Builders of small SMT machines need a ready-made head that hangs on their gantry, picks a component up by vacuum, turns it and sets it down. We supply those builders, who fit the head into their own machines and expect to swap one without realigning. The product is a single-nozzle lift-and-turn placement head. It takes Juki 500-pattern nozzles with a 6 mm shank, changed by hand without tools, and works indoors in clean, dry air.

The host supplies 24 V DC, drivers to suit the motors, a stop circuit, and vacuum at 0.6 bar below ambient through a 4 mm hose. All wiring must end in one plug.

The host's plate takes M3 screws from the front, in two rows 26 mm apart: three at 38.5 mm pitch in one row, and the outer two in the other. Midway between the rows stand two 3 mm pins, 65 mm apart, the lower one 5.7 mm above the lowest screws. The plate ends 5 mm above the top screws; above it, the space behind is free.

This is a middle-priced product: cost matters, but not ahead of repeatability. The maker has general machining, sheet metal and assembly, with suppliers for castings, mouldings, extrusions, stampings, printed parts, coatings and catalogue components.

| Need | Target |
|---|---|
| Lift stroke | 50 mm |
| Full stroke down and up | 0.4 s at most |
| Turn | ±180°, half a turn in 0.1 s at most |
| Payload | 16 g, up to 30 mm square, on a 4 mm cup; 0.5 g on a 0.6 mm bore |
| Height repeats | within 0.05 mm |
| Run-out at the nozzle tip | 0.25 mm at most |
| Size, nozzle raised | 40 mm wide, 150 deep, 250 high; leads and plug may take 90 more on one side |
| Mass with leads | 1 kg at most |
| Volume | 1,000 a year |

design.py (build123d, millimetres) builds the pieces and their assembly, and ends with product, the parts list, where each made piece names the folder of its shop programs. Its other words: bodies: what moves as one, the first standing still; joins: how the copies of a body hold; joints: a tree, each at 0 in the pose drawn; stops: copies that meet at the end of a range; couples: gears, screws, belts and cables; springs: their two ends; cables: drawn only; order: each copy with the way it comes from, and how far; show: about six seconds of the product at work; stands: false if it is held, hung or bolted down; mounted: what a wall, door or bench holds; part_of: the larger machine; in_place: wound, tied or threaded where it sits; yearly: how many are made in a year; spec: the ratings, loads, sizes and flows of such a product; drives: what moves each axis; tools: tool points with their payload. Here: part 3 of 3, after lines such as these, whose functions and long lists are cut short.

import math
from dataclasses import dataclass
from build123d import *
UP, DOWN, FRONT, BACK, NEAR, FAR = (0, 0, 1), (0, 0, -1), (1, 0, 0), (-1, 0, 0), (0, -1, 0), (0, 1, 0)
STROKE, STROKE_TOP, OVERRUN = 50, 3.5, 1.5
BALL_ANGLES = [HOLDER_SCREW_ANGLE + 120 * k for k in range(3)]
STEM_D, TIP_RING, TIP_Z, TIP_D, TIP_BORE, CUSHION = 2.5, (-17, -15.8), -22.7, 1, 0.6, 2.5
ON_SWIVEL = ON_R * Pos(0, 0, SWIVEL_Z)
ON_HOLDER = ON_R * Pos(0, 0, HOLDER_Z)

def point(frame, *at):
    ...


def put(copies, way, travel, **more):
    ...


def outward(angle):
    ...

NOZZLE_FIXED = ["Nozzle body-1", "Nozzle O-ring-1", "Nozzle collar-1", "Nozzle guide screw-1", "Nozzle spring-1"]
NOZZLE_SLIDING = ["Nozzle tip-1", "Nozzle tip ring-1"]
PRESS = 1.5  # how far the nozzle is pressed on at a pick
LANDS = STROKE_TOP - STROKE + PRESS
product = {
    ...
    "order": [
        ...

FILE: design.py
        put("Slide clip-1", FAR, 15), put("Clip screw-1", FAR, 12),
        put("Lead bracket-1", FAR, 15), put("Bracket screw-2", FAR, 12), put("Connector-1", DOWN, 12), put("Lead clip-1", FAR, 15), put("Bracket screw-1", FAR, 15),
        {"put": ["Cable tie-1"], "in_place": "tied"}, put(["Z label-1", "R label-1"], NEAR, 5),
        put(NOZZLE_FIXED + NOZZLE_SLIDING, DOWN, 15, aside={f"Lock ball-{k + 1}": [0.5 * v for v in outward(a)] for k, a in enumerate(BALL_ANGLES)}),
    ],
    "show": [
        {"move": {"Z": LANDS}, "seconds": 0.9}, {"move": {"Z": LANDS - PRESS, "cushion": PRESS}, "seconds": 0.15}, {"move": {"Z": LANDS, "cushion": 0}, "seconds": 0.15},
        {"move": {"Z": STROKE_TOP}, "seconds": 0.8}, {"move": {"R": 180}, "seconds": 0.9},
        {"move": {"Z": LANDS, "R": 90}, "seconds": 0.9}, {"move": {"Z": LANDS - PRESS, "cushion": PRESS}, "seconds": 0.15}, {"move": {"Z": LANDS, "cushion": 0}, "seconds": 0.15},
        {"move": {"Z": 0, "R": -180}, "seconds": 1.2}, {"move": {"R": 0}, "seconds": 0.7},
    ],
    "stands": False,
    "mounted": ["Base-1"],
    "part_of": "pick-and-place gantry",
    "spec": {
        "grams": 900,
        "volts": 24,
        "mates": [["Base-1", "holes 26"]],  # the host's five M3 screws stand in two rows 26 apart, at a pitch of 38.5
        # vacuum, 0.6 bar under ambient; the way goes on through the tip's 0.6 bore
        "flows": [{"of": "air", "bar": 0.6, "in": point(ON_SWIVEL, 0, 0, 20), "out": point(ON_HOLDER, 0, 0, TIP_RING[0] + 1), "bore": 0.5}],
    },
}
